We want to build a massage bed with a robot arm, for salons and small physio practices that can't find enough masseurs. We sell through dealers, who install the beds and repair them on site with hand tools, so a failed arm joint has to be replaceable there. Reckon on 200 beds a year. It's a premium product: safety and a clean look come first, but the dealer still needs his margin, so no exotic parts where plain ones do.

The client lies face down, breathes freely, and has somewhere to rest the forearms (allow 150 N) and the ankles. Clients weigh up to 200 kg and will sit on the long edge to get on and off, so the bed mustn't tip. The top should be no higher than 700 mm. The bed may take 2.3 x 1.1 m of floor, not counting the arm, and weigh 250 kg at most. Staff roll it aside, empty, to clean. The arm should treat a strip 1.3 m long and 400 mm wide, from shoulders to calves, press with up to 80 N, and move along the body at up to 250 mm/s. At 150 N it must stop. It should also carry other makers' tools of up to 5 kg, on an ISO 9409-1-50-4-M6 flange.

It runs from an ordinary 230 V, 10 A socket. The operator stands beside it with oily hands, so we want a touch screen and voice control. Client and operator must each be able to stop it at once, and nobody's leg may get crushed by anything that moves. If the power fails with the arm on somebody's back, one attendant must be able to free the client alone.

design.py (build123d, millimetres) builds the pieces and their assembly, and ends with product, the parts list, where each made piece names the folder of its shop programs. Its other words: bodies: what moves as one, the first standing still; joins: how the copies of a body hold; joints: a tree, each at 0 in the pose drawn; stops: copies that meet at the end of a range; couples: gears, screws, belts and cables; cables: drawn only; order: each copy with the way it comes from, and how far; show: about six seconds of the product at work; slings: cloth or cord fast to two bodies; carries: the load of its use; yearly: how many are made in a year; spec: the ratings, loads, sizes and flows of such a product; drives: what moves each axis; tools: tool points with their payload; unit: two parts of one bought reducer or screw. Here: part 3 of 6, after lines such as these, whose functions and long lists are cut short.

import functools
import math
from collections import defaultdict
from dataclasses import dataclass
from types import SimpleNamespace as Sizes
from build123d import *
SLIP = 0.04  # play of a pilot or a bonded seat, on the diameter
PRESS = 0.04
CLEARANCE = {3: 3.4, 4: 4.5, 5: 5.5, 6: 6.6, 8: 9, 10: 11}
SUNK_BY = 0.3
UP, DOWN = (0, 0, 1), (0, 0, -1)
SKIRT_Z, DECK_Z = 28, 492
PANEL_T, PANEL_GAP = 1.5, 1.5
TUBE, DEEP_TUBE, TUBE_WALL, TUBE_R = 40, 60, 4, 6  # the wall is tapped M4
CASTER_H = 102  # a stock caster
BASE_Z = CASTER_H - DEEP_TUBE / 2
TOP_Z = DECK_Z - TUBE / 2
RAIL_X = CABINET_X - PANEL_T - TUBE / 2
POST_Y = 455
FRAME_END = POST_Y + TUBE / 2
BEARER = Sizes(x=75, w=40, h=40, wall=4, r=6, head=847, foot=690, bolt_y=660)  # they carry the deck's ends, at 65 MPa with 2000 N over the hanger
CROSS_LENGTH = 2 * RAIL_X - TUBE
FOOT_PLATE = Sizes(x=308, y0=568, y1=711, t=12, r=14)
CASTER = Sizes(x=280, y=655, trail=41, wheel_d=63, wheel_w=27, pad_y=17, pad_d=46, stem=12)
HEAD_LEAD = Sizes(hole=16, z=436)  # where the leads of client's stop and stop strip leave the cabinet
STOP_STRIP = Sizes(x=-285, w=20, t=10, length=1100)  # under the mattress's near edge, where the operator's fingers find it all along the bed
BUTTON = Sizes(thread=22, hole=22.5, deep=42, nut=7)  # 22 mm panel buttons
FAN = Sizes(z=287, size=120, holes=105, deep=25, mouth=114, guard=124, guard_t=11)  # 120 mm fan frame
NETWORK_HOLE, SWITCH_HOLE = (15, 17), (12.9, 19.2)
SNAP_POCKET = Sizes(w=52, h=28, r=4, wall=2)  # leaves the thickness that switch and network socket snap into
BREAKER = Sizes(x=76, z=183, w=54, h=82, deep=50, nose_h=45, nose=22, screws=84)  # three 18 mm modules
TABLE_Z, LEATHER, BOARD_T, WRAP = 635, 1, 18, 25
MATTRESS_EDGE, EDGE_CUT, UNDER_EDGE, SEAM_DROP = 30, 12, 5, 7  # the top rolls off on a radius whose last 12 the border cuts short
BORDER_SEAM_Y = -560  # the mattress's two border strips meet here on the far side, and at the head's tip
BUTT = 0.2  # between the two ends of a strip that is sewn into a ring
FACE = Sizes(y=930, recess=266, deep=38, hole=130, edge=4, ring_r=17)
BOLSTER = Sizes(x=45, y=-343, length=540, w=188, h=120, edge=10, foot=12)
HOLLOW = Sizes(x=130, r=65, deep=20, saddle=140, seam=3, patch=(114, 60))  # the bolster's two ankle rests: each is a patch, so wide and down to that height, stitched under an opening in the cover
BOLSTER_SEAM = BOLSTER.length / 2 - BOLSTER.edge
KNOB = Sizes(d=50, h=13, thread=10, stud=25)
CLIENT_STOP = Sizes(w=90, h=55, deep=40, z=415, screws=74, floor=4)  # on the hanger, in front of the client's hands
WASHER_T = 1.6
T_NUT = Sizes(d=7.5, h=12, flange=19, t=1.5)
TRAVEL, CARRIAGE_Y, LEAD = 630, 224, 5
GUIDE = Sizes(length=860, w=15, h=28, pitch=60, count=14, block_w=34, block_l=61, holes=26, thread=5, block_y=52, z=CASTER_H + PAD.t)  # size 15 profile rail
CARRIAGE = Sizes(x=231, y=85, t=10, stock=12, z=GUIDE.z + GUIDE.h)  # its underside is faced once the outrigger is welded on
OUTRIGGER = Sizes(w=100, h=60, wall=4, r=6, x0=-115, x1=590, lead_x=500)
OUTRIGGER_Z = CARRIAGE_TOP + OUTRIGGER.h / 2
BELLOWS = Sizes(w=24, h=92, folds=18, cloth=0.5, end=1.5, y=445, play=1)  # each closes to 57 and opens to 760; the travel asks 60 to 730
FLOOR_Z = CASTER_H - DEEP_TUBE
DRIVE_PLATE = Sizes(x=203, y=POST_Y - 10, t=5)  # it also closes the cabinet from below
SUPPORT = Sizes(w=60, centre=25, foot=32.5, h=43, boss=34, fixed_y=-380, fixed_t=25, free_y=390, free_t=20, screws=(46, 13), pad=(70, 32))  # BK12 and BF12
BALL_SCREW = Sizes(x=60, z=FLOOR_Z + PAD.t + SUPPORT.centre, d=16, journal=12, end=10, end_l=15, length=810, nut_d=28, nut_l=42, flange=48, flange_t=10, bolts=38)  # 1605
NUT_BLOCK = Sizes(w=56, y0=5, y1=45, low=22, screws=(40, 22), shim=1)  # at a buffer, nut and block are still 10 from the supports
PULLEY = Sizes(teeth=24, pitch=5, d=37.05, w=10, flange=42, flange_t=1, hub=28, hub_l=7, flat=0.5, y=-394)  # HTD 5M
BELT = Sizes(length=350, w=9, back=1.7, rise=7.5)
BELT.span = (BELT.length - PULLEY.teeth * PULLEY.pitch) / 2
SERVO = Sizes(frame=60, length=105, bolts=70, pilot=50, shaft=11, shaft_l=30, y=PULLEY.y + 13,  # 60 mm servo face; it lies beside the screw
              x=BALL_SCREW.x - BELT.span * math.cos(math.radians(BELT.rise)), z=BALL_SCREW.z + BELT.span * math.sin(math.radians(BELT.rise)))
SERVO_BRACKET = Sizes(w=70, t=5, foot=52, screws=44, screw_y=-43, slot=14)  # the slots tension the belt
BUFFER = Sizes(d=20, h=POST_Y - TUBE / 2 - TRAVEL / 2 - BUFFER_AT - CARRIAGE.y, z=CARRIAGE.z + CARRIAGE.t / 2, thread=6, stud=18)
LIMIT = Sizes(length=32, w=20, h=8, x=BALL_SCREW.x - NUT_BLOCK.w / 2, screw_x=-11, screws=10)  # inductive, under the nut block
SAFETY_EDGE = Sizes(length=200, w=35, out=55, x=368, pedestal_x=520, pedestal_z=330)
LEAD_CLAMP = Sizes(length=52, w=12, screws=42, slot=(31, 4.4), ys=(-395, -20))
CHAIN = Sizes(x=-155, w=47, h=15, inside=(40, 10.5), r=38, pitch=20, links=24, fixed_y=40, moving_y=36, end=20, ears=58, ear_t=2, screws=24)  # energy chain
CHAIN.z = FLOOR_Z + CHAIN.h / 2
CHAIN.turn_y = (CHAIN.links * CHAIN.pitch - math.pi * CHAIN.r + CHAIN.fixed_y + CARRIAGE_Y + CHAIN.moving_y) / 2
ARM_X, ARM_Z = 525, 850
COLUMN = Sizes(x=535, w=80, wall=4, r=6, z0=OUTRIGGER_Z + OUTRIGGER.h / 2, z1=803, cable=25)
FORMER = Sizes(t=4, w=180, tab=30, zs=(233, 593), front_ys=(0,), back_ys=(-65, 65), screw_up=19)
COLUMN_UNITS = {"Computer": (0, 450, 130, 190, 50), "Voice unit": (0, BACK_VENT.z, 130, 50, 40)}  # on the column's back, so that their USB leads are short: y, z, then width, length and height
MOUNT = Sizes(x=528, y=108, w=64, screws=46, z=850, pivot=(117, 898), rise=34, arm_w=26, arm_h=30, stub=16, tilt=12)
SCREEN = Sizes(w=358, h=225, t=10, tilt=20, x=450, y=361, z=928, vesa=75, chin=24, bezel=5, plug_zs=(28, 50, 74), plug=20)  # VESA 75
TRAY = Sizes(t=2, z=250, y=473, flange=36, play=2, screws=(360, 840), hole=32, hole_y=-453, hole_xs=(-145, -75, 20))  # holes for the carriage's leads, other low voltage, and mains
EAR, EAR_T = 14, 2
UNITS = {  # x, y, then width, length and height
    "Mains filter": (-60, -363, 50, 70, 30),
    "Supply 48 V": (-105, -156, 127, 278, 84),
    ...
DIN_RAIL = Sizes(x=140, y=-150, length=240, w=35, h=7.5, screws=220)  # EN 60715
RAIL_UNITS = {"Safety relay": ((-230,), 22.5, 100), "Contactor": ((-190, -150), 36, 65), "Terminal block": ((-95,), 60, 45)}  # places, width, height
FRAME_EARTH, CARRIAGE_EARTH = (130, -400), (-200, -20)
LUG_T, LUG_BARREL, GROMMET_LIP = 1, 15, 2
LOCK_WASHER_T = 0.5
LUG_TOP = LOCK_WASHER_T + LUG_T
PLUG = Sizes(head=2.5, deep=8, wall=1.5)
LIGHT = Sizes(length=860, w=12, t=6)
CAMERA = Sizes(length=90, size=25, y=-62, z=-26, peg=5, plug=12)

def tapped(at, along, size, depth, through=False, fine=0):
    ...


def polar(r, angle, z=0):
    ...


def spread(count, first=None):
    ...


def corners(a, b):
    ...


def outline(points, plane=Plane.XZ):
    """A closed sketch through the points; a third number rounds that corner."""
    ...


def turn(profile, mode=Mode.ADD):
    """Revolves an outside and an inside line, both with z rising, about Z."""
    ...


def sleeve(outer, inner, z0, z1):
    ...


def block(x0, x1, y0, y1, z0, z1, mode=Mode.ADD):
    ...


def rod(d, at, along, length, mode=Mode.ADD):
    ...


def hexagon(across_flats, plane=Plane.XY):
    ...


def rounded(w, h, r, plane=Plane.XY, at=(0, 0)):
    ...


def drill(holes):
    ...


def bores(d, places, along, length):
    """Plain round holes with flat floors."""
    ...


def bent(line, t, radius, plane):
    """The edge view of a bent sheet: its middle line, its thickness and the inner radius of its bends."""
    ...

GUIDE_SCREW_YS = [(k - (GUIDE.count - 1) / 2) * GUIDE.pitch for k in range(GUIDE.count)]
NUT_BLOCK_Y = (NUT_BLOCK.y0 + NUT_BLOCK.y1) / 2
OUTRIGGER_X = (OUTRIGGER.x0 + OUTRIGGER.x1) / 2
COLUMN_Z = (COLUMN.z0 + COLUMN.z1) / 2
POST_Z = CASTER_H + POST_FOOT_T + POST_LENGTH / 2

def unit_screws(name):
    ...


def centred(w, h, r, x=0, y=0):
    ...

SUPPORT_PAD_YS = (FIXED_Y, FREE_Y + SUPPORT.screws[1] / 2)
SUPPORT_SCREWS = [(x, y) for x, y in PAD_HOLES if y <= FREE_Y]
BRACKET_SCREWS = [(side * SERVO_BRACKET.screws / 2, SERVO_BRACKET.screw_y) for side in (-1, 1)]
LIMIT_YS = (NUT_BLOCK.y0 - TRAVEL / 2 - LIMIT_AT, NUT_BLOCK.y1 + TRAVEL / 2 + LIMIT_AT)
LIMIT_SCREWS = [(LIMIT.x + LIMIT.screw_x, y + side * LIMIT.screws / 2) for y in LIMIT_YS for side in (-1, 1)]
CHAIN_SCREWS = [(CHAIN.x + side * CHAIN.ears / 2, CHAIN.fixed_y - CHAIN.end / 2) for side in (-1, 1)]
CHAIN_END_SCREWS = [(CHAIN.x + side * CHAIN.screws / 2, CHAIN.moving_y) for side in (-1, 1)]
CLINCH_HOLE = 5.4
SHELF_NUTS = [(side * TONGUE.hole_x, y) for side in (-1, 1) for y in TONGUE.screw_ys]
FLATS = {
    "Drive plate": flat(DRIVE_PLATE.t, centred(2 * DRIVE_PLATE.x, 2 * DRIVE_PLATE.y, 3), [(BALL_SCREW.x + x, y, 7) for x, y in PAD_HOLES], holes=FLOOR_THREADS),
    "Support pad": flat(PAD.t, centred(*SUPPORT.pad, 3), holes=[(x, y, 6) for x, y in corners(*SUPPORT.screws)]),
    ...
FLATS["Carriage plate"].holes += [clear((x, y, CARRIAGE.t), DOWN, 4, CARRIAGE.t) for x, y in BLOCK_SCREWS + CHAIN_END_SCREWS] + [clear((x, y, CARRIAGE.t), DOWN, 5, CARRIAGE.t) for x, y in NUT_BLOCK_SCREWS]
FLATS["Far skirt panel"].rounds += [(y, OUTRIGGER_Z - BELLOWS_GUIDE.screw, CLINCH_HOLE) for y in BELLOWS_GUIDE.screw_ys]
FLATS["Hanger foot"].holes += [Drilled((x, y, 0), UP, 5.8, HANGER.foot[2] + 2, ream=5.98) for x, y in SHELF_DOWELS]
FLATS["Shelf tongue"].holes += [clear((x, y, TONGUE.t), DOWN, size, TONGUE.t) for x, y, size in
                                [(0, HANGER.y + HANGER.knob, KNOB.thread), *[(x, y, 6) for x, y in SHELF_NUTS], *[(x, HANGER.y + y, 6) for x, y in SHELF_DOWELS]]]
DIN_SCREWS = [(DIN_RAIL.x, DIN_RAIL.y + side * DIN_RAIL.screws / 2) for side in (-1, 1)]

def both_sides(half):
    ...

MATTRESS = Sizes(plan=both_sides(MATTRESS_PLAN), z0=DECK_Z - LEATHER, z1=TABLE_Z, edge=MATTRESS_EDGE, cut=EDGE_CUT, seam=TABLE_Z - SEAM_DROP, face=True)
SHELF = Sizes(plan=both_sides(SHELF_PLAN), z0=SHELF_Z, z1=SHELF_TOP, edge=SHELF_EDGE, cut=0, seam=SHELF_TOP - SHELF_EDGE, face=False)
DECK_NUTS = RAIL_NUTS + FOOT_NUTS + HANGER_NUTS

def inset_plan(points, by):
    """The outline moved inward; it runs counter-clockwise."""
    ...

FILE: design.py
def pad(p, inset):
    """The outside of a cushion, or with an inset what lies under its leather."""
    with BuildPart() as body:
        extrude(outline(inset_plan(p.plan, inset - p.cut), Plane.XY.offset(p.z0 + inset)), p.z1 - p.z0 - 2 * inset)
        fillet(body.edges().group_by(Axis.Z)[-1], p.edge - inset)
        if p.cut:
            extrude(outline(inset_plan(p.plan, inset), Plane.XY), 2 * p.z1, mode=Mode.INTERSECT)
        fillet(body.edges().group_by(Axis.Z)[0], UNDER_EDGE - inset)
        if p.face:
            r, hole, floor, top, low, e = FACE.recess / 2 + inset, FACE.hole / 2 + inset, p.z1 - FACE.deep - inset, p.z1 - inset, p.z0 + inset, FACE.edge
            well = [(0, low - 2), (hole, low - 2), (hole, floor), (r, floor), (r, top, e - inset), (r + e + 1, top), (r + e + 1, top + 2), (0, top + 2)]
            revolve(outline(well, Plane.XZ.offset(-FACE.y)), Axis((0, FACE.y, 0), UP), mode=Mode.SUBTRACT)
    return body.part


def bare_underside(p, z0, z1):
    """What the facing leaves open under the board."""
    with BuildPart() as bare:
        extrude(outline(inset_plan(p.plan, WRAP), Plane.XY.offset(z0)), z1 - z0)
    return bare.part


# Each cover is sewn from panels that are cut flat. Their seam allowances of 6 lie folded inside, and are left out
def cushion_skin(p, z, keep):
    """The leather of a cushion over or under a seam."""
    outer, inner, bare = pad(p, 0), pad(p, LEATHER), bare_underside(p, p.z0 - 1, p.z0 + 2)
    with BuildPart() as skin:
        add(outer)
        add([inner, bare], mode=Mode.SUBTRACT)
        split(bisect_by=Plane.XY.offset(z), keep=keep)
    return skin.solids().sort_by(SortBy.VOLUME)[-1]


def border(p, keep):
    """The straight strip round a cushion. The mattress has two: keep says whether the far side is cut away, or kept."""
    low = p.z0 + UNDER_EDGE
    with BuildPart() as band:
        for inset, mode in ((0, Mode.ADD), (LEATHER, Mode.SUBTRACT)):
            extrude(outline(inset_plan(p.plan, inset), Plane.XY.offset(low)), p.seam - low, mode=mode)
        if p.face:
            block(0, 2 * p.plan[0][0], BORDER_SEAM_Y, 2 * FACE.y, 0, p.z1, keep)
        else:
            block(-BUTT / 2, BUTT / 2, 0, p.plan[0][1] + WRAP, 0, p.z1, keep)
    return band.part


RECESS_FLOOR = TABLE_Z - FACE.deep
LINING_STRIPS = {"Face lining": (FACE.recess, RECESS_FLOOR, MATTRESS.seam), "Face hole sleeve": (FACE.hole, DECK_Z, RECESS_FLOOR - LEATHER)}  # bore, from and to
LINING_RINGS = {"Face recess floor": (FACE.recess + 2 * LEATHER, RECESS_FLOOR - LEATHER), "Face hole facing": (FACE.hole + 2 * WRAP, MATTRESS.z0)}  # outside, and underside


def lining_strip(name):
    """Sewn into a ring, with its seam toward the feet."""
    bore, z0, z1 = LINING_STRIPS[name]
    with BuildPart() as strip:
        turn(sleeve(bore + 2 * LEATHER, bore, z0, z1))
        block(-BUTT / 2, BUTT / 2, 0, -bore, z0, z1, Mode.SUBTRACT)
    return strip.part


def lining_ring(name):
    outside, z = LINING_RINGS[name]
    with BuildPart() as ring:
        turn(sleeve(outside, FACE.hole, z, z + LEATHER))
    return ring.part


def filling(p, keep, nuts=()):
    inner, z = pad(p, LEATHER), p.z0 + LEATHER
    with BuildPart() as part:
        add(inner)
        split(bisect_by=Plane.XY.offset(z + BOARD_T), keep=keep)
        if nuts:
            bores(T_NUT.d, [(x, y, z) for x, y in nuts], UP, BOARD_T)
    return part.part


def make_deck(): return filling(MATTRESS, Keep.BOTTOM, DECK_NUTS)
def make_mattress_foam(): return filling(MATTRESS, Keep.TOP)
def make_mattress_top(): return cushion_skin(MATTRESS, MATTRESS.seam, Keep.TOP)
def make_mattress_facing(): return cushion_skin(MATTRESS, MATTRESS.z0 + UNDER_EDGE, Keep.BOTTOM)
def make_mattress_border(): return border(MATTRESS, Mode.SUBTRACT)
def make_far_mattress_border(): return border(MATTRESS, Mode.INTERSECT)
def make_face_lining(): return lining_strip("Face lining")
def make_face_hole_sleeve(): return lining_strip("Face hole sleeve")
def make_face_recess_floor(): return lining_ring("Face recess floor")
def make_face_hole_facing(): return lining_ring("Face hole facing")
def make_shelf_board(): return filling(SHELF, Keep.BOTTOM, SHELF_NUTS)
def make_shelf_foam(): return filling(SHELF, Keep.TOP)
def make_shelf_top(): return cushion_skin(SHELF, SHELF.seam, Keep.TOP)
def make_shelf_facing(): return cushion_skin(SHELF, SHELF.z0 + UNDER_EDGE, Keep.BOTTOM)
def make_shelf_border(): return border(SHELF, Mode.SUBTRACT)


RING_RS = (FACE.hole / 2 + 1, FACE.recess / 2 - 2)
RING_WRAP = 18


def face_ring(inset):
    (r0, r1), high = RING_RS, FACE.deep - 1
    with BuildPart() as ring:
        revolve(outline(inset_plan([(r0, 0, 5), (r1, 0, 5), (r1, high + 3, 13), (r0, high - 15, FACE.ring_r)], inset)), Axis.Z)
    return ring.part


def make_face_ring_foam():
    return face_ring(LEATHER)


def make_face_ring_cover():
    outer, inner = face_ring(0), face_ring(LEATHER)
    with BuildPart() as cover:
        add(outer)
        add(inner, mode=Mode.SUBTRACT)
        turn(sleeve(2 * (RING_RS[1] - RING_WRAP), 2 * (RING_RS[0] + RING_WRAP), -1, 2), Mode.SUBTRACT)
    return cover.part


CROWN = Sizes(r=BOLSTER.w / 2, z=BOLSTER.h - BOLSTER.w / 2)  # the bolster's round back, and its axis
SADDLE_Z = BOLSTER.h - HOLLOW.deep - HOLLOW.saddle


def hollow(x, more):
    """The ring that shapes an ankle rest: it runs over the bolster's crown and out on both flanks."""
    with BuildPart(mode=Mode.PRIVATE) as ring, Locations(Plane((x, 0, SADDLE_Z), x_dir=DOWN, z_dir=(1, 0, 0))):
        Torus(HOLLOW.saddle + HOLLOW.r, HOLLOW.r + more)
    return ring.part


def hollow_seam(count=36):
    """Points of the seam just outside an ankle rest: along the bolster from the rest's middle, and the angle from the crown."""
    ring, tube, rise = HOLLOW.saddle + HOLLOW.r, HOLLOW.r + HOLLOW.seam, CROWN.z - SADDLE_Z
    end = math.acos(((ring - tube) ** 2 - CROWN.r**2 - rise**2) / (2 * CROWN.r * rise))
    points = []
    for a in spread(count):
        u, v, _ = polar(1, a)
        off_axis = math.sqrt(CROWN.r**2 + rise**2 + 2 * CROWN.r * rise * math.cos(end * v))
        points.append((math.copysign(math.sqrt(tube**2 - (ring - off_axis) ** 2), u), end * v))
    return points


def seam_wall(x):
    """The cut round an ankle rest, square to the crown."""
    points = hollow_seam()
    rims = [Edge.make_spline([Vector(x + u, r * math.sin(a), CROWN.z + r * math.cos(a)) for u, a in points], periodic=True, parameters=list(range(len(points) + 1))) for r in (CROWN.r - 5, CROWN.r + 5)]
    return Face.make_surface_from_curves(*rims)


def bolster_section(inset):
    with BuildSketch(Plane.YZ) as section:
        with Locations((0, CROWN.z)):
            Circle(CROWN.r - inset)
        split(bisect_by=Plane.XZ.offset(-CROWN.z), keep=Keep.BOTTOM)
        with Locations((0, (CROWN.z + inset) / 2)):
            Rectangle(BOLSTER.w - 2 * inset, CROWN.z - inset)
        fillet(section.vertices().group_by(Axis.Y)[0], BOLSTER.foot - inset)
    return section.sketch


def plain_bolster(inset):
    section = bolster_section(inset)
    with BuildPart() as body:
        extrude(section, BOLSTER.length / 2 - inset, both=True)
        fillet(body.faces().sort_by(Axis.X)[0].edges() + body.faces().sort_by(Axis.X)[-1].edges(), BOLSTER.edge - inset)
    return body.part


def under_cover(inset):
    """The outside of an ankle rest's patch, or with an inset what lies under it."""
    plain, ring = plain_bolster(LEATHER + inset), hollow(0, inset)
    with BuildPart() as body:
        add(plain)
        add(ring, mode=Mode.SUBTRACT)
    return body.part


def patch_room():
    """What an ankle rest and its patch take out of the foam."""
    (w, low), under = HOLLOW.patch, under_cover(LEATHER)
    with BuildPart() as room:
        block(-w / 2, w / 2, -BOLSTER.w, BOLSTER.w, low, 2 * BOLSTER.h)
        add(under, mode=Mode.SUBTRACT)
    return room.part


def make_ankle_rest():
    outer, room = under_cover(0), patch_room()
    with BuildPart() as patch:
        add(outer)
        add(room, mode=Mode.INTERSECT)
    return patch.part


def make_bolster_foam():
    plain, room = plain_bolster(LEATHER), patch_room()
    with BuildPart() as foam:
        add(plain)
        add([Pos(side * HOLLOW.x, 0, 0) * room for side in (-1, 1)], mode=Mode.SUBTRACT)
    return foam.part


def bolster_leather(x0, x1):
    outer, inner = plain_bolster(0), plain_bolster(LEATHER)
    with BuildPart() as cover:
        add(outer)
        add(inner, mode=Mode.SUBTRACT)
        extrude(outline(FLATS["Bolster base"].edge, Plane.XY), 2, both=True, mode=Mode.SUBTRACT)
        block(x0, x1, -BOLSTER.w, BOLSTER.w, -1, 2 * BOLSTER.h, Mode.INTERSECT)
    return cover.part


def make_bolster_end(): return bolster_leather(BOLSTER_SEAM, BOLSTER.length)


def make_bolster_cover():
    cover = bolster_leather(-BOLSTER_SEAM, BOLSTER_SEAM)
    for side in (-1, 1):
        cover = split(cover, seam_wall(side * HOLLOW.x), Keep.BOTH).solids().sort_by(SortBy.VOLUME)[-1]
    return cover


# ================================================================ slide
NUT_SCREWS = [polar(BALL_SCREW.bolts / 2, a)[:2] for a in (45, 135, 225, 315)]
NUT_BLOCK_TOP = CARRIAGE.z - NUT_BLOCK.shim - BALL_SCREW.z
NUT_BLOCK_L = NUT_BLOCK.y1 - NUT_BLOCK.y0
SERVO_SCREWS = [polar(SERVO.bolts / 2, a)[:2] for a in spread(4)]
SERVO_LOW = FLOOR_Z - SERVO.z
SCREW_END = PULLEY.y - BALL_SCREW.end_l
TOOTH_R = PULLEY.d / 2 - 0.55  # where the round teeth have their centres


def nut_block_holes():
    return [tapped((x, y, NUT_BLOCK_TOP), DOWN, 5, 11) for x, y in corners(*NUT_BLOCK.screws)] + [tapped((x, -NUT_BLOCK_L / 2, z), (0, 1, 0), 5, 11) for x, z in NUT_SCREWS]


def make_nut_block():
    with BuildPart() as part:
        block(-NUT_BLOCK.w / 2, NUT_BLOCK.w / 2, -NUT_BLOCK_L / 2, NUT_BLOCK_L / 2, -NUT_BLOCK.low, NUT_BLOCK_TOP)
        bores(BALL_SCREW.nut_d + SLIP, [(0, -NUT_BLOCK_L / 2, 0)], (0, 1, 0), NUT_BLOCK_L)
        drill(nut_block_holes())
    return part.part


def make_guide_rail():
    w = GUIDE.w / 2
    with BuildPart() as rail:
        extrude(outline(both_sides([(w, 0), (w, 5), (w - 2, 7), (w - 2, 9), (w, 11), (w, 15)])), GUIDE.length / 2, both=True)
        bores(CLEARANCE[4], [(0, y, 0) for y in GUIDE_SCREW_YS], UP, 15)
        bores(7.5, [(0, y, 15) for y in GUIDE_SCREW_YS], DOWN, 5.3)
    return rail.part


def make_guide_block():
    w = GUIDE.w / 2 + 0.03
    with BuildPart() as part:
        block(-GUIDE.block_w / 2, GUIDE.block_w / 2, -GUIDE.block_l / 2, GUIDE.block_l / 2, 4.3, GUIDE.h)
        extrude(outline(both_sides([(w, 0), (w, 5), (w - 2, 7), (w - 2, 9), (w, 11), (w, 15.03)])), GUIDE.block_l, both=True, mode=Mode.SUBTRACT)
        bores(4, [(x, y, GUIDE.h) for x, y in corners(GUIDE.holes, GUIDE.holes)], DOWN, GUIDE.thread)
    return part.part


def make_ball_screw():
    b, s = BALL_SCREW, SUPPORT
    with BuildPart() as screw:
        rod(b.end, (0, SCREW_END, 0), (0, 1, 0), b.length)
        rod(b.journal, (0, PULLEY.y, 0), (0, 1, 0), s.fixed_y + s.fixed_t - PULLEY.y)
        rod(19, (0, s.fixed_y - 0.05, 0), (0, -1, 0), 8)  # the fixed support's lock nut
        rod(b.d, (0, s.free_y, 0), (0, -1, 0), s.free_y - s.fixed_y - s.fixed_t)
        block(-b.end, b.end, SCREW_END, PULLEY.y, b.end / 2 - PULLEY.flat, b.end, Mode.SUBTRACT)
    return screw.part


def make_ball_nut():
    b = BALL_SCREW
    with BuildPart() as nut:
        rod(b.flange, (0, 0, 0), (0, -1, 0), b.flange_t)
        block(-b.flange, b.flange, -b.flange_t, 0, -20, 20, Mode.INTERSECT)
        rod(b.nut_d, (0, 0, 0), (0, 1, 0), b.nut_l - b.flange_t)
        bores(b.d + 0.06, [(0, -b.flange_t, 0)], (0, 1, 0), b.nut_l)
        bores(CLEARANCE[5], [(x, 0, z) for x, z in NUT_SCREWS], (0, -1, 0), b.flange_t)
    return nut.part

def support(y0, y1, bore):
    s, low = SUPPORT, -SUPPORT.centre
    with BuildPart() as part:
        block(-s.w / 2, s.w / 2, y0, y1, low, low + s.foot)
        block(-s.boss / 2, s.boss / 2, y0, y1, low, low + s.h)
        bores(bore + 0.02, [(0, y0, 0)], (0, 1, 0), y1 - y0)
        bores(CLEARANCE[6], [(x, y, low) for x, y in SUPPORT_SCREWS if y0 < y < y1], UP, s.foot)
    return part.part


def make_drive_support(): return support(SUPPORT.fixed_y, SUPPORT.fixed_y + SUPPORT.fixed_t, BALL_SCREW.journal)
def make_end_support(): return support(SUPPORT.free_y, SUPPORT.free_y + SUPPORT.free_t, BALL_SCREW.end)


def make_servo():
    """Its face lies at y = 0 and looks toward -y."""
    with BuildPart() as servo:
        extrude(rounded(SERVO.frame, SERVO.frame, 5, Plane.XZ), -SERVO.length)
        for x, z in SERVO_SCREWS:
            block(x - 4.5 * math.copysign(1, x), 2 * x, 7, SERVO.length, z - 4.5 * math.copysign(1, z), 2 * z, Mode.SUBTRACT)
        rod(SERVO.pilot, (0, 0, 0), (0, -1, 0), 3)
        bores(CLEARANCE[4], [(x, 0, z) for x, z in SERVO_SCREWS], (0, 1, 0), 7)
        bores(SERVO.shaft + 0.04, [(0, -3, 0)], (0, 1, 0), 60)
    return servo.part


def make_servo_shaft():
    with BuildPart() as shaft:
        rod(SERVO.shaft, (0, -SERVO.shaft_l, 0), (0, 1, 0), SERVO.shaft_l + 56.9)
        block(-SERVO.shaft, SERVO.shaft, -SERVO.shaft_l, -8, SERVO.shaft / 2 - PULLEY.flat, SERVO.shaft, Mode.SUBTRACT)
    return shaft.part


def servo_bracket_holes():
    return [tapped((x, 0, z), (0, -1, 0), 4, SERVO_BRACKET.t, True) for x, z in SERVO_SCREWS]


BRACKET_SLOTS = [centred(SERVO_BRACKET.slot, CLEARANCE[5], 2.5, x, y) for x, y in BRACKET_SCREWS]


def make_servo_bracket():
    b = SERVO_BRACKET
    with BuildPart() as bracket:
        extrude(bent([(-b.t / 2, b.w / 2), (-b.t / 2, SERVO_LOW + b.t / 2), (-b.foot, SERVO_LOW + b.t / 2)], b.t, b.t, Plane.YZ), b.w / 2, both=True)
        extrude([outline(slot, Plane.XY.offset(SERVO_LOW)).face() for slot in BRACKET_SLOTS], b.t, mode=Mode.SUBTRACT)
        bores(SERVO.pilot + 0.3, [(0, 0, 0)], (0, -1, 0), b.t)
        drill(servo_bracket_holes())
    return bracket.part


def pulley(bore):
    """Along Z from the hub's face, with its set screw toward +x."""
    p, z = PULLEY, PULLEY.hub_l + PULLEY.flange_t
    with BuildPart() as part:
        with BuildSketch(Plane.XY.offset(z)):
            Circle(p.d / 2)
            with PolarLocations(TOOTH_R, p.teeth):
                Circle(1.6, mode=Mode.SUBTRACT)
        extrude(amount=p.w)
        for at in (p.hub_l, z + p.w):
            rod(p.flange, (0, 0, at), UP, p.flange_t)
        rod(p.hub, (0, 0, 0), UP, p.hub_l)
        bores(bore + 0.02, [(0, 0, 0)], UP, z + p.w + p.flange_t)
        bores(4, [(0, 0, p.hub_l / 2)], (1, 0, 0), p.hub)
    return part.part


def make_screw_pulley(): return pulley(BALL_SCREW.end)
def make_servo_pulley(): return pulley(SERVO.shaft)


def make_belt():
    """From the screw's axis along +x to the servo's."""
    p, span = PULLEY, BELT.span
    teeth = [polar(TOOTH_R, a)[:2] for a in spread(p.teeth)]
    teeth = [(x + span * (x > 0), y) for x, y in teeth] + [((k + 0.5) * p.pitch, side * TOOTH_R) for k in range(round(span / p.pitch)) for side in (-1, 1)]
    with BuildPart() as belt:
        with BuildSketch():
            with Locations((span / 2, 0)):
                SlotCenterToCenter(span, p.d + 2 * BELT.back)
                SlotCenterToCenter(span, p.d, mode=Mode.SUBTRACT)
            with Locations(teeth):
                Circle(1.45)
        extrude(amount=BELT.w / 2, both=True)
    return belt.part


def make_buffer():
    with BuildPart() as part:
        rod(BUFFER.d, (0, 0, 0), UP, BUFFER.h)
        rod(BUFFER.thread, (0, 0, 0), DOWN, BUFFER.stud)
    return part.part


def make_limit_switch():
    with BuildPart() as switch:
        extrude(rounded(LIMIT.length, LIMIT.w, 1.5), LIMIT.h)
        bores(CLEARANCE[3], [(LIMIT.screw_x, side * LIMIT.screws / 2, 0) for side in (-1, 1)], UP, LIMIT.h)
    return switch.part


def make_safety_edge():
    e = SAFETY_EDGE
    with BuildPart() as edge:
        extrude(outline([(0, -e.w / 2), (e.out, -e.w / 2, 15), (e.out, e.w / 2, 15), (0, e.w / 2)], Plane.YZ), e.length / 2, both=True)
    return edge.part


def make_lead_clamp():
    c = LEAD_CLAMP
    with BuildPart() as clamp:
        extrude(rounded(c.length, c.w, 2), CHAIN.h)
        extrude(rounded(*c.slot, 1, Plane.XZ, (0, CHAIN.h / 2)), c.w, both=True, mode=Mode.SUBTRACT)
        bores(CLEARANCE[4], [(side * c.screws / 2, 0, 0) for side in (-1, 1)], UP, CHAIN.h)
    return clamp.part


def chain_band(w, h):
    """A section carried along the chain's lower run, round its bend and back along the upper run."""
    c = CHAIN
    with BuildPart(mode=Mode.PRIVATE) as band:
        revolve(rounded(w, h, 0.5, Plane.XZ.offset(-c.turn_y)), Axis((0, c.turn_y, c.r), (1, 0, 0)), 180)
        for y, z in ((c.fixed_y, 0), (CARRIAGE_Y + c.moving_y, 2 * c.r)):
            extrude(rounded(w, h, 0.5, Plane.XZ.offset(-c.turn_y), (0, z)), c.turn_y - y)
    return band.part


def chain_link(k):
    """The frame in the middle of link k."""
    c = CHAIN
    past = c.fixed_y + (k + 0.5) * c.pitch - c.turn_y
    angle = min(max(past / c.r, 0), math.pi)
    return Pos(0, c.turn_y, c.r) * Rot(math.degrees(angle), 0, 0) * Pos(0, past - angle * c.r, -c.r)


def make_energy_chain():
    c = CHAIN
    with BuildPart() as chain:
        add(chain_band(c.w, c.h))
        add(chain_band(*c.inside), mode=Mode.SUBTRACT)
        with Locations([chain_link(k) for k in range(c.links)]):
            Box(c.inside[0] - 2, c.pitch / 2, c.h + 2, mode=Mode.SUBTRACT)
        block(-c.ears / 2 - 6, c.ears / 2 + 6, c.fixed_y - c.end, c.fixed_y + 1, -c.h / 2, c.ear_t - c.h / 2)
        bores(CLEARANCE[4], [(x - c.x, y, -c.h / 2) for x, y in CHAIN_SCREWS], UP, c.ear_t)
    return chain.part


CHAIN_END_TOP = CARRIAGE.z - CHAIN.z - 2 * CHAIN.r


def make_chain_end():
    """Snaps over the last link, and the leads are tied to its comb; its two pivots are left out"""
    c, x = CHAIN, CHAIN.w / 2 + 0.05
    with BuildPart() as end:
        block(-x - 2.5, x + 2.5, -c.end, c.end, -c.h / 2, CHAIN_END_TOP)
        block(-x, x, -c.end, c.end, -c.h, c.h / 2 + 0.05, Mode.SUBTRACT)
        with Locations((0, -c.end, 0)), GridLocations(8, 0, 5, 1):
            Box(3, 16, 2 * c.h, mode=Mode.SUBTRACT)
        bores(4, [(u - c.x, 0, 0) for u, _ in CHAIN_END_SCREWS], UP, c.h)
    return end.part


def bellows(length):
    """Along +y; its folds flatten as it opens."""
    b = BELLOWS
    step = (length - 2 * b.end) / (2 * b.folds)
    across = b.cloth * b.w / step
    x = (math.sqrt(b.w**2 - step**2) - across) / 2
    line = [(x * (-1) ** k, b.end + k * step) for k in range(2 * b.folds + 1)]
    with BuildPart() as part:
        extrude(outline([(u + across / 2, v) for u, v in line] + [(u - across / 2, v) for u, v in line[::-1]], Plane.XY), b.h / 2, both=True)
        for y in (0, length - b.end):
            extrude(rounded(b.w, b.h, 2, Plane.XZ.offset(-y)), -b.end)
    return part.part


def make_foot_bellows(): return bellows(BELLOWS.y + CARRIAGE_Y - OUTRIGGER.w / 2)
def make_head_bellows(): return bellows(BELLOWS.y - CARRIAGE_Y - OUTRIGGER.w / 2)


# ================================================================ bought units of the bed
def make_caster_stem():
    with BuildPart() as stem:
        turn(([(11, 87.1), (11, 90), (7, 90), (7, 96), (27, 96), (27, CASTER_H - 1), (26, CASTER_H), (CASTER.stem / 2, CASTER_H), (CASTER.stem / 2, CASTER_H + FOOT_PLATE.t)], [(0, 87.1), (0, CASTER_H + FOOT_PLATE.t)]))
    return stem.part


def make_caster_fork():
    c, axle = CASTER, CASTER.wheel_d / 2
    with BuildPart() as fork:
        extrude(outline([(-29, 87), (-56, axle - 4, 12), (-30, axle - 14, 9), (-14, 50), (-14, 87)], Plane.YZ), 21, both=True)
        rod(60, (0, 0, 85), UP, 10.95)
        rod(c.pad_d + 12, (0, c.pad_y, 28), UP, 23)
        block(-21, 21, -30, 0, 28, 51)
        bores(c.wheel_d + 5, [(-c.wheel_w / 2 - 0.1, -c.trail, axle)], (1, 0, 0), c.wheel_w + 0.2)
        rod(8, (-21, -c.trail, axle), (1, 0, 0), 42)
        for side in (-1, 1):
            extrude(hexagon(11, Plane((side * 21, -c.trail, axle), z_dir=(side, 0, 0))), 3)
        bores(22.1, [(0, 0, 87)], UP, 3.05)
        bores(14.1, [(0, 0, 87)], UP, 10)
        bores(c.pad_d - 10, [(0, c.pad_y, 28)], UP, 23)
    return fork.part


def make_caster_wheel():
    with BuildPart() as wheel:
        rod(CASTER.wheel_d, (-CASTER.wheel_w / 2, 0, 0), (1, 0, 0), CASTER.wheel_w)
        fillet(wheel.edges().filter_by(GeomType.CIRCLE), 7)
        bores(8.1, [(-CASTER.wheel_w, 0, 0)], (1, 0, 0), 2 * CASTER.wheel_w)
    return wheel.part


def make_caster_pad():
    r = CASTER.pad_d / 2
    with BuildPart() as part:
        turn(([(r, 14, 3), (r, 28), (r - 5, 28), (r - 5, 51), (r - 1, 51), (r - 1, 60), (r - 4, 74), (6, 74), (6, 85)], [(0, 14), (0, 85)]))
    return part.part


def make_caster_thumbwheel():
    with BuildPart() as wheel:
        turn(sleeve(42, 12, 74, 83))
        bores(5, [polar(21.5, a, 74) for a in spread(12)], UP, 9)
    return wheel.part


def make_knob():
    k, r = KNOB, KNOB.d / 2
    with BuildPart() as knob:
        turn(([(r, -k.h, 4), (r, -4, 1), (11, -3), (11, 0), (k.thread / 2, 0), (k.thread / 2, k.stud)], [(0, -k.h), (0, k.stud)]))
        bores(14, [polar(r + 4, a, -k.h) for a in spread(7)], UP, k.h - 2)
    return knob.part


def make_washer():
    with BuildPart() as washer:  # ISO 7089 M6
        turn(sleeve(12, 6.4, 0, WASHER_T))
    return washer.part


def make_clinch_nut():
    with BuildPart() as nut:
        turn(([(CLINCH_HOLE / 2, -0.9), (CLINCH_HOLE / 2, 0), (3.95, 0), (3.95, 2)], [(2, -0.9), (2, 2)]))
    return nut.part


def make_fan():
    with BuildPart() as fan:
        extrude(rounded(FAN.size, FAN.size, 6), FAN.deep)
        bores(FAN.mouth + 2, [(0, 0, 0)], UP, FAN.deep)
        rod(42, (0, 0, 2), UP, FAN.deep - 2)
        with Locations((0, 0, FAN.deep - 1)), PolarLocations(39, 4, 45):
            Box(40, 4, 2)
        with Locations((0, 0, 11)), PolarLocations(37, 7):
            Box(36, 22, 1.2, rotation=(38, 0, 0))
        bores(CLEARANCE[4], [(x, y, 0) for x, y in corners(FAN.holes, FAN.holes)], UP, FAN.deep)
    return fan.part


def make_fan_guard():
    with BuildPart() as guard:
        extrude(rounded(FAN.guard, FAN.guard, 5), FAN.guard_t)
        bores(FAN.mouth + 2, [(0, 0, 0)], UP, FAN.guard_t)
        with BuildSketch(Plane.XY.offset(FAN.guard_t - 2)):
            for r in (51.5, 45, 38.5, 32, 25.5, 19):
                Circle(r + 1.3)
                Circle(r - 1.3, mode=Mode.SUBTRACT)
            Circle(13.5)
            with PolarLocations(35, 8):
                Rectangle(48, 3)
        extrude(amount=2)
        bores(4, [(x, y, 0) for x, y in corners(FAN.holes, FAN.holes)], UP, FAN.guard_t - 1.2)
    return guard.part


def make_fan_filter():
    with BuildPart() as mat:
        rod(FAN.mouth + 2, (0, 0, FAN.guard_t - 6), UP, 4)
    return mat.part


def make_breaker():
    """z = 0 is the shoulder that bears on the inside of the panel; the nose points to +z."""
    b = BREAKER
    with BuildPart() as breaker:
        block(-b.w / 2, b.w / 2, -b.h / 2, b.h / 2, -b.deep, 0)
        block(-b.w / 2, b.w / 2, -b.nose_h / 2, b.nose_h / 2, 0, b.nose)
        for x in (-9, 9):
            block(x - 0.3, x + 0.3, -b.nose_h, b.nose_h, b.nose - 0.6, b.nose, Mode.SUBTRACT)
        for y in (13, -15):
            rod(6, (18, y, b.nose), UP, 1.5)
    return breaker.part


def make_breaker_lever():
    with BuildPart() as lever:
        block(-26, 14, -5, 1, 6, 11)
        for x in (-18, 0):
            block(x - 5, x + 5, -12, 0, 0, 7)
    return lever.part


def round_socket(poles, pins):
    with BuildPart() as socket:
        extrude(hexagon(26), 5)
        turn(([(8, -16), (8, 0), (12, 0), (12, 26, 4)], [(0, -16), (0, 14), (6.5, 14), (6.5, 26)]))
        for a in spread(poles):
            rod(2, polar(3.5, a, 14), UP if pins else DOWN, 8, Mode.ADD if pins else Mode.SUBTRACT)
    return socket.part


def make_mains_socket(): return round_socket(3, pins=True)  # shrouded pins, so that the loose lead's contacts are sleeves
def make_handset_socket(): return round_socket(5, pins=False)  # the mains lead can't go into it


def make_network_socket():
    w, h = NETWORK_HOLE[0] - 0.2, NETWORK_HOLE[1] - 0.2
    with BuildPart() as socket:
        extrude(rounded(w, h, 0.4), -24)
        extrude(rounded(w + 5, h + 9, 2), 5)
        extrude(outline(both_sides([(h / 2, -SNAP_POCKET.wall - 6), (h / 2 + 0.8, -SNAP_POCKET.wall)]), Plane.YZ), w / 2 - 2, both=True)  # barbs
        block(-5.9, 5.9, -4, 4.5, -10, 5, Mode.SUBTRACT)
    return socket.part


def make_rocker_switch():
    with BuildPart() as switch:
        block(-9.5, 9.5, -6.35, 6.35, -11, 0)
        block(-10.5, 10.5, -7.5, 7.5, 0, 2)
        extrude(outline([(-8.3, 2), (8.3, 2), (8.3, 5.1), (-8.3, 2.2)]), 5, both=True)
        for x in (-3.5, 3.5):
            block(x - 0.4, x + 0.4, -2.4, 2.4, -17.1, -11)
    return switch.part


def panel_button(head):
    r = BUTTON.thread / 2
    with BuildPart() as button:
        turn(([(r, -BUTTON.deep), (r, 0), (15, 0), (15, 8), *head], [(0, -BUTTON.deep), (0, head[-1][1])]))
    return button.part


def make_stop_button(): return panel_button([(10, 8), (10, 16), (20, 16), (20, 28, 7)])
def make_release_button(): return panel_button([(11, 8), (11, 11, 1)])


def make_stop_nut():
    with BuildPart() as nut:
        turn(sleeve(30, BUTTON.thread, 0, BUTTON.nut))
    return nut.part


def make_stop_strip():
    s = STOP_STRIP
    with BuildPart() as strip:
        extrude(outline(both_sides([(s.w / 2, -s.t, 6), (s.w / 2, 0)])), s.length / 2, both=True)
    return strip.part


def make_client_stop_box():
    """Its back lies at z = 0."""
    c = CLIENT_STOP
    wells = [(side * c.screws / 2, 0, c.deep) for side in (-1, 1)]
    with BuildPart() as box:
        extrude(rounded(c.w, c.h, 5), c.deep)
        bores(8, wells, DOWN, c.deep - c.floor)
        bores(CLEARANCE[4], wells, DOWN, c.deep)
    return box.part


def make_client_stop_button():
    with BuildPart() as button:
        turn(([(9, 0), (9, 10), (16, 10), (16, 22, 7)], [(0, 0), (0, 22)]))
    return button.part


def unit(name):
    """A cased unit with cooling ribs on top."""
    x, y, w, length, h = (UNITS | COLUMN_UNITS)[name]
    with BuildPart() as case:
        extrude(rounded(w, length, 3), h)
        block(-w / 2 + 3, w / 2 - 3, -length / 2 - EAR, length / 2 + EAR, 0, EAR_T)
        with Locations((0, 0, h)), GridLocations(12, 0, int(w // 12) - 1, 1):
            Box(4, length * 0.4, 4, mode=Mode.SUBTRACT)
        bores(CLEARANCE[4], [(u - x, v - y, 0) for u, v in unit_screws(name)], UP, EAR_T)
    return case.part


def make_din_rail():
    r = DIN_RAIL
    with BuildPart() as rail:
        extrude(bent([(-r.w / 2, r.h - 0.5), (-13, r.h - 0.5), (-13, 0.5), (13, 0.5), (13, r.h - 0.5), (r.w / 2, r.h - 0.5)], 1, 0.8, Plane.XZ), r.length / 2, both=True)
        bores(CLEARANCE[4], [(0, y - r.y, 0) for _, y in DIN_SCREWS], UP, 1)
    return rail.part


def rail_unit(name):
    _, w, h = RAIL_UNITS[name]
    top, r = DIN_RAIL.h, DIN_RAIL.w / 2
    with BuildPart() as case:
        extrude(outline(both_sides([(42, top - 4), (42, top + h - 16), (24, top + h - 16), (24, top + h)])), w / 2, both=True)
        extrude(outline(both_sides([(r, top - 4), (r - 1.5, top - 2), (r - 1.5, top - 1), (r, top - 1), (r, top)])), w, both=True, mode=Mode.SUBTRACT)
    return case.part


def grommet(hole, wall, lip=GROMMET_LIP):
    r = hole / 2
    with BuildPart() as part:
        turn(([(r + lip, -lip), (r + lip, 0), (r, 0), (r, wall), (r + lip, wall), (r + lip, wall + lip)], [(r - GROMMET_LIP, -lip), (r - GROMMET_LIP, wall + lip)]))
    return part.part


def make_tray_grommet(): return grommet(TRAY.hole, TRAY.t)
def make_shell_grommet(): return grommet(HEAD_LEAD.hole, PANEL_T, lip=1.5)
def make_column_grommet(): return grommet(COLUMN.cable, COLUMN.wall)


def make_earth_lug():
    with BuildPart() as lug:
        extrude(rounded(10, 26, 4.9, at=(0, 8)), LUG_T)
        bores(4.3, [(0, 0, 0)], UP, LUG_T)
    return lug.part


def make_lock_washer():
    with BuildPart() as washer:  # DIN 6798 A, M4
        turn(sleeve(8, 4.3, 0, LOCK_WASHER_T))
    return washer.part


def tube_plug(t):
    w, h, r = t.w - 2 * t.wall + PRESS, t.h - 2 * t.wall + PRESS, t.r - t.wall + PRESS / 2
    with BuildPart() as plug:
        extrude(rounded(t.w, t.h, t.r, Plane.XY), PLUG.head)
        extrude(rounded(w, h, r, Plane.XY), -PLUG.deep)
        extrude(rounded(w - 2 * PLUG.wall, h - 2 * PLUG.wall, r, Plane.XY), -PLUG.deep, mode=Mode.SUBTRACT)
    return plug.part


def make_bearer_plug(): return tube_plug(BEARER)
def make_outrigger_plug(): return tube_plug(OUTRIGGER)


def make_light_strip():
    with BuildPart() as strip:
        block(-LIGHT.w / 2, LIGHT.w / 2, -LIGHT.length / 2, LIGHT.length / 2, -LIGHT.t, 0)
    return strip.part


# ---------------------------------------------------------------- screen and its arm, about the column's centre line y = 0
SCREEN_FRAME = Pos(SCREEN.x, SCREEN.y, SCREEN.z) * Rot(0, SCREEN.tilt, 0)
KNUCKLE = Sizes(d=34, w=26, out=SCREEN.t + 32)
KNUCKLE_AT = (SCREEN_FRAME * Pos(KNUCKLE.out, 0, SCREEN.h / 2)).position
VESA_SCREWS = [(y, SCREEN.h / 2 + z) for y, z in corners(SCREEN.vesa, SCREEN.vesa)]
ARM_KNEE = MOUNT.pivot[0] + (KNUCKLE_AT.Z - MOUNT.pivot[1]) / math.tan(math.radians(MOUNT.rise))


def make_screen_base():
    y, z = MOUNT.pivot
    with BuildPart() as base:
        extrude(rounded(MOUNT.w, 40, 8, Plane.XY.offset(MOUNT.z), (0, MOUNT.y)), 7)
        extrude(outline([(MOUNT.y - 12, MOUNT.z + 7), (MOUNT.y + 19, MOUNT.z + 7), (y + 17, z + 2), (y - 16, z + 2)], Plane.YZ), 17, both=True)
        rod(36, (-17, y, z), (1, 0, 0), 34)
        add(screen_arm_body(0), mode=Mode.SUBTRACT)
        bores(CLEARANCE[6], [(side * MOUNT.screws / 2, MOUNT.y, MOUNT.z) for side in (-1, 1)], UP, 7)
    return base.part


def screen_arm_body(drop, h=MOUNT.arm_h):
    line = [(MOUNT.pivot[0], MOUNT.pivot[1] - drop), (ARM_KNEE, KNUCKLE_AT.Z - drop), (SCREEN.y - KNUCKLE.w / 2 - 0.1, KNUCKLE_AT.Z - drop)]
    with BuildPart(mode=Mode.PRIVATE) as arm:
        extrude(bent(line, h, 20, Plane.YZ), MOUNT.arm_w / 2, both=True)
    return arm.part


def tilt_key(angle):
    with BuildPart(mode=Mode.PRIVATE) as key, Locations(Pos(KNUCKLE.out, 0, SCREEN.h / 2) * Rot(0, angle, 0) * Pos(MOUNT.stub / 2, 0, 0)):
        Box(8, KNUCKLE.w, 6)
    return key.part


def make_screen_arm():
    to_arm = Pos(-MOUNT.x, 0, 0) * SCREEN_FRAME
    body, key = screen_arm_body(0), to_arm * tilt_key(0)
    with BuildPart() as arm:
        add(body)
        fillet([e for e in arm.edges() if abs(abs(e.center().X) - MOUNT.arm_w / 2) < 0.01 and e.center().Y > MOUNT.pivot[0] + 20 and e.center().Y < SCREEN.y - KNUCKLE.w / 2 - 1], 5)
        rod(MOUNT.stub, (KNUCKLE_AT.X - MOUNT.x, SCREEN.y - KNUCKLE.w / 2 - 1, KNUCKLE_AT.Z), (0, 1, 0), KNUCKLE.w + 3)
        rod(MOUNT.stub + 10, (KNUCKLE_AT.X - MOUNT.x, SCREEN.y + KNUCKLE.w / 2 + 0.1, KNUCKLE_AT.Z), (0, 1, 0), 4)
        add(key)
    return arm.part


def make_cable_channel():
    body, arm = screen_arm_body(14, MOUNT.arm_h + 2), screen_arm_body(0)
    with BuildPart() as channel:
        add(body)
        add(arm, mode=Mode.SUBTRACT)
        block(-10, 10, MOUNT.pivot[0] + 18, ARM_KNEE - 20, 0, 2000, Mode.INTERSECT)
    return channel.part


def make_screen_head():
    keys = [tilt_key(MOUNT.tilt * k / 2) for k in range(-2, 3)]
    with BuildPart() as head:
        extrude(rounded(SCREEN.vesa + 15, SCREEN.vesa + 15, 7, Plane.YZ.offset(SCREEN.t), (0, SCREEN.h / 2)), 3)
        block(SCREEN.t, KNUCKLE.out, -KNUCKLE.w / 2, KNUCKLE.w / 2, SCREEN.h / 2 - 10, SCREEN.h / 2 + 10)
        rod(KNUCKLE.d, (KNUCKLE.out, -KNUCKLE.w / 2, SCREEN.h / 2), (0, 1, 0), KNUCKLE.w)
        bores(MOUNT.stub + 0.04, [(KNUCKLE.out, -KNUCKLE.w / 2, SCREEN.h / 2)], (0, 1, 0), KNUCKLE.w)
        add(keys, mode=Mode.SUBTRACT)
        bores(CLEARANCE[4], [(SCREEN.t, y, z) for y, z in VESA_SCREWS], (1, 0, 0), 3)
    return head.part


def glass_block(mode, room=0):
    bezel = SCREEN.bezel - room
    block(0, 1, bezel - SCREEN.w / 2, SCREEN.w / 2 - bezel, SCREEN.chin - room, SCREEN.h - bezel, mode)


def make_screen():
    with BuildPart() as screen:
        extrude(rounded(SCREEN.w, SCREEN.h, 4, Plane.YZ, (0, SCREEN.h / 2)), SCREEN.t)
        glass_block(Mode.SUBTRACT, 1.2)
        bores(4, [(SCREEN.t, y, z) for y, z in VESA_SCREWS], (-1, 0, 0), 6.5)
        for z in SCREEN.plug_zs:
            block(3, 7, -SCREEN.w / 2, 7 - SCREEN.w / 2, z - 4, z + 4, Mode.SUBTRACT)
    return screen.part


def make_screen_glass():
    with BuildPart() as glass:
        glass_block(Mode.ADD)
    return glass.part


def usb_plug(length):
    with BuildPart() as plug:
        block(3, 7, 0, 7, -4, 4)
        extrude(rounded(11, 15, 3, Plane.XZ, (5, 0)), length)
    return plug.part


def make_screen_plug(): return usb_plug(SCREEN.plug)
def make_camera_plug(): return usb_plug(CAMERA.plug)


# ================================================================ where each copy stands, what holds it, and the order of assembly
PLACES, BODIES, JOINS, ORDER, SCREW_KINDS = defaultdict(list), defaultdict(list), [], [], {}
SCREW_NAMES = {"ISO4762": "Cap screw", "ISO7380": "Button screw", "ISO10642": "Countersunk screw", "ISO4026": "Set screw"}
HALF_TURNS = (Rot(0, 0, 0), Rot(0, 0, 180))
HERE = Location()


def put(piece, place=HERE, body="frame"):
    PLACES[piece].append(place)
    BODIES[body].append(copy := f"{piece}-{len(PLACES[piece])}")
    return copy


def join(how, one, *others):
    JOINS.extend([one, other, how] for other in others)


def point(frame, at):
    return [round(v, 3) for v in (frame * Pos(*at)).position]


def way(frame, along):
    return [round(v, 6) for v in ((frame * Pos(*along)).position - frame.position).normalized()]


def step(copies, along=None, travel=0, frame=HERE):
    copies = [copies] if isinstance(copies, str) else list(copies)
    return {"put": copies, "from": way(frame, along), "travel": travel} if along else {"put": copies}


def led_in(plain, *moves):
    """The same step by several straight moves, listed from the place outward."""
    return {"put": plain["put"], "path": [list(move) for move in moves]}


def group(name, steps, along, travel, frame=HERE):
    return [{"group": name, "steps": steps}, step("@" + name, along, travel, frame)]


def screws(standard, size, length, places, outward, frame=HERE, body="frame"):
    """Puts screws whose heads bear at the places, and gives their step."""
    # Every screw in the arm, the tool and the slide is of class 12.9 and goes in with medium threadlocker, which is no piece or join here
    name = f"{SCREW_NAMES[standard]} M{size}x{length}"
    SCREW_KINDS[name] = (standard, size, length)
    return step([put(name, frame * Location(Plane(at, z_dir=outward)), body) for at in places], outward, length + 2, frame)


def sunk_screws(holes, size, length, frame, body):
    return [screws("ISO10642", size, length, [Vector(h.at) + Vector(h.along) * SUNK_BY], -Vector(h.along), frame, body) for h in holes]


def toothed_screws(places, outward, frame=HERE):
    """M4 screws on toothed washers, which lock them and bite through the coat for the earth."""
    washers = [put("Lock washer", frame * Location(Plane(at, z_dir=outward))) for at in places]
    return [step(washers, outward, 10, frame), screws("ISO7380", 4, 6, [Vector(at) + Vector(outward) * LOCK_WASHER_T for at in places], outward, frame)]


def earth_lugs(places, z, frame=HERE, body="frame"):
    """Each lies on a toothed washer, which bites through the coat."""
    return [step([put(piece, frame * Pos(x, y, z + lift), body) for x, y in places], UP, 15, frame) for piece, lift in (("Lock washer", 0), ("Earth lug", LOCK_WASHER_T))]


def earth_studs(places, z, frame=HERE, body="frame"):
    return [*earth_lugs(places, z, frame, body), screws("ISO4762", 4, 6, [(x, y, z + LUG_TOP) for x, y in places], UP, frame, body)]


def button(piece, frame, wall, body="frame"):
    """A 22 mm button from outside, and its ring nut from inside."""
    return [step(put(piece, frame, body), UP, 50, frame), step(put("Stop button nut", frame * Pos(0, 0, -wall - BUTTON.nut), body), DOWN, 50, frame)]


def bearing(number, place, inner_body, outer_body):
    return [put(f"Bearing {number} inner ring", place, inner_body), put(f"Bearing {number} outer ring", place, outer_body)]


def copies(piece, shape):
    return [place * shape for place in PLACES[piece]]


# ---------------------------------------------------------------- base and upper frame, each MIG-welded in a jig, then machined, then bolted together
base_rails = [put("Base rail", turned * Pos(-RAIL_X, 0, BASE_Z)) for turned in HALF_TURNS]
base_crosses = [put("Base cross tube", turned * Pos(0, POST_Y, BASE_Z)) for turned in HALF_TURNS]
drive_plate = put("Drive plate", Pos(0, 0, FLOOR_Z - DRIVE_PLATE.t))
rail_pads = [put(piece, turned * Pos(-RAIL_X, 0, CASTER_H)) for piece, turned in zip(("Plain rail pad", "Rail pad"), HALF_TURNS)]
support_pads = [put("Support pad", Pos(BALL_SCREW.x, y, FLOOR_Z)) for y in SUPPORT_PAD_YS]
runners = [put("Tray runner", turned * Pos(-CROSS_LENGTH / 2, 0, TRAY.z) * Rot(180, 0, 0)) for turned in HALF_TURNS]
POST_CORNERS = ((-1, -1), (1, -1), (1, 1), (-1, 1))
posts = [put("Post", Pos(sx * RAIL_X, sy * POST_Y, POST_Z) * HALF_TURNS[sy > 0]) for sx, sy in POST_CORNERS]
post_feet = [put("Post foot", Pos(sx * RAIL_X, sy * POST_Y, CASTER_H)) for sx, sy in POST_CORNERS]
for post, foot in zip(posts, post_feet):
    join("weld", post, foot)
top_rails = [put("Top rail", turned * Pos(-RAIL_X, 0, TOP_Z)) for turned in HALF_TURNS]
top_crosses = [put("Top cross tube", turned * Pos(0, POST_Y, TOP_Z)) for turned in HALF_TURNS]
bearers = [[put(piece, turned * Pos(side * BEARER.x, (FRAME_END + end) / 2, DECK_Z - BEARER.h / 2)) for side in (-1, 1)] for piece, end, turned in zip(("Head bearer", "Foot bearer"), (BEARER.head, BEARER.foot), HALF_TURNS)]
for cross, pair in zip(top_crosses, bearers):
    join("weld", cross, *pair)
for k, side in enumerate((-1, 1)):
    own_posts = [post for post, (sx, _) in zip(posts, POST_CORNERS) if sx == side]
    join("weld", base_rails[k], *base_crosses, rail_pads[k])
    join("weld", runners[k], *own_posts)
    join("weld", top_rails[k], *top_crosses, *own_posts)
join("weld", drive_plate, *base_crosses, *base_rails, *support_pads)
ORDER += [step(base_rails[0]), step(base_crosses, (1, 0, 0), 50), step(base_rails[1], (1, 0, 0), 50), step(drive_plate, DOWN, 50), step(rail_pads + support_pads, UP, 70)]
ORDER += group("upper frame", [step(top_rails[0]), step(top_crosses, (1, 0, 0), 50), step(top_rails[1], (1, 0, 0), 50), step(posts, DOWN, 50), step(post_feet, DOWN, 20), step(runners, DOWN, 170), step(sum(bearers, []), UP, 50)], UP, 30)
ORDER.append(screws("ISO4762", 8, 16, [(sx * RAIL_X, sy * POST_Y, CASTER_H - TUBE_WALL) for sx, sy in POST_CORNERS], DOWN) | {"travel": 80})
for pair, end, turned in zip(bearers, (BEARER.head, BEARER.foot), HALF_TURNS):
    plugs = [put("Bearer plug", turned * Pos(side * BEARER.x, end, DECK_Z - BEARER.h / 2) * Rot(-90, 0, 0)) for side in (-1, 1)]
    for own, plug in zip(pair, plugs):
        join("press", own, plug)  # tube plugs hold by their ribs
    ORDER.append(step(plugs, (0, 1, 0), 20, turned))

# ---------------------------------------------------------------- slide
CARRIAGE_AT = Pos(0, CARRIAGE_Y, 0)
SCREW_AT = Pos(BALL_SCREW.x, 0, BALL_SCREW.z)
for side in (-1, 1):
    at = Pos(side * RAIL_X, 0, GUIDE.z)
    blocks = [put("Guide block", at * Pos(0, CARRIAGE_Y + u * GUIDE.block_y, 0), "carriage") for u in (-1, 1)]
    ORDER.append(step([put("Guide rail", at), *blocks], (side, 0, 0), 60))
    free = [y for y in GUIDE_SCREW_YS if y < CARRIAGE_Y - CARRIAGE.y]
    for ys, aside in ((free, {}), (GUIDE_SCREW_YS[len(free) :], {"aside": {copy: [0, -CARRIAGE_Y, 0] for copy in blocks}})):
        ORDER.append(led_in(screws("ISO4762", 4, 16, [(0, y, 9.7) for y in ys], UP, at), (0, 0, 45), (side * 60, 0, 0)) | aside)
buffers = [put("Buffer", Location(Plane((sx * RAIL_X, sy * (POST_Y - TUBE / 2), BUFFER.z), z_dir=(0, -sy, 0)))) for sx, sy in POST_CORNERS]
ORDER += [step(buffers[:2], (0, 1, 0), 25), step(buffers[2:], (0, -1, 0), 25)]
ball_screw, ball_nut = put("Ball screw", SCREW_AT, "ball screw"), put("Ball nut", SCREW_AT * Pos(0, CARRIAGE_Y + NUT_BLOCK.y0, 0), "carriage")
NUT_BLOCK_AT = SCREW_AT * Pos(0, CARRIAGE_Y + NUT_BLOCK_Y, 0)
SERVO_AT = Pos(SERVO.x, SERVO.y, SERVO.z)
PULLEY_ATS = [Location(Plane((axis.x, PULLEY.y, axis.z), x_dir=UP, z_dir=(0, -1, 0))) for axis in (BALL_SCREW, SERVO)]
servo, servo_shaft = put("Servo", SERVO_AT), put("Servo shaft", SERVO_AT, "servo")
screw_pulley, servo_pulley = put("Screw pulley", PULLEY_ATS[0], "ball screw"), put("Servo pulley", PULLEY_ATS[1], "servo")
belt = put("Toothed belt", PULLEY_ATS[0] * Pos(0, 0, PULLEY.hub_l + PULLEY.flange_t + PULLEY.w / 2) * Rot(0, 0, 90 - BELT.rise))


def set_screw(shaft, frame, body):
    return screws("ISO4026", 4, 8, [(shaft / 2 - PULLEY.flat + 8, 0, PULLEY.hub_l / 2)], (1, 0, 0), frame, body)


ORDER += group("screw drive", [
    step([ball_screw, ball_nut, put("Drive support", SCREW_AT)]),
    step(put("Nut block", NUT_BLOCK_AT, "carriage"), (0, 1, 0), 190),
    screws("ISO4762", 5, 20, [(x, -NUT_BLOCK_L / 2 - BALL_SCREW.flange_t, z) for x, z in NUT_SCREWS], (0, -1, 0), NUT_BLOCK_AT, "carriage"),
    step(put("End support", SCREW_AT), (0, 1, 0), 30),
    step(screw_pulley, (0, -1, 0), 25),
    set_screw(BALL_SCREW.end, PULLEY_ATS[0], "ball screw"),
], UP, 200)
ORDER.append(screws("ISO4762", 6, 40, [(x, y, SUPPORT.foot - SUPPORT.centre) for x, y in SUPPORT_SCREWS], UP, SCREW_AT))
ORDER += group("servo set", [
    step(put("Servo bracket", SERVO_AT)),
    step([servo, servo_shaft], (0, 1, 0), 40),
    screws("ISO4762", 4, 12, [(x, 7, z) for x, z in SERVO_SCREWS], (0, 1, 0), SERVO_AT),
    step(servo_pulley, (0, -1, 0), 25),
    set_screw(SERVO.shaft, PULLEY_ATS[1], "servo"),
], UP, 200)
ORDER.append({"put": [belt], "in_place": "threaded"})
ORDER.append(screws("ISO4762", 5, 10, [(x, y, SERVO_LOW + SERVO_BRACKET.t) for x, y in BRACKET_SCREWS], UP, SERVO_AT))
ORDER.append(step([put("Limit switch", Pos(LIMIT.x, y, FLOOR_Z)) for y in LIMIT_YS], (-1, 0, 0), 30))
ORDER.append(screws("ISO4762", 3, 12, [(x, y, FLOOR_Z + LIMIT.h) for x, y in LIMIT_SCREWS], UP))
ORDER += earth_studs([FRAME_EARTH], FLOOR_Z)
ORDER.append(step(put("Nut shim", NUT_BLOCK_AT * Pos(0, 0, NUT_BLOCK_TOP), "carriage"), UP, 10))

COLUMN_AT = CARRIAGE_AT * Pos(ARM_X, 0, 0)
carriage_plate = put("Carriage plate", CARRIAGE_AT * Pos(0, 0, CARRIAGE.z), "carriage")
outrigger = put("Outrigger", CARRIAGE_AT * Pos(OUTRIGGER_X, 0, OUTRIGGER_Z), "carriage")
column = put("Column", CARRIAGE_AT * Pos(COLUMN.x, 0, COLUMN_Z), "carriage")
formers = [put("Former", COLUMN_AT * Pos(0, 0, z), "carriage") for z in FORMER.zs]
arm_plate = put("Arm plate", COLUMN_AT * Pos(0, 0, COLUMN.z1), "carriage")
join("weld", outrigger, carriage_plate, column)
join("weld", column, *formers, arm_plate)
ORDER += group("carriage weldment", [step(carriage_plate), step(outrigger, UP, 30), step(column, UP, 30), step(formers[0], UP, 620), step(formers[1], UP, 250), step(arm_plate, UP, 30)], (1, 0, 0), 520)
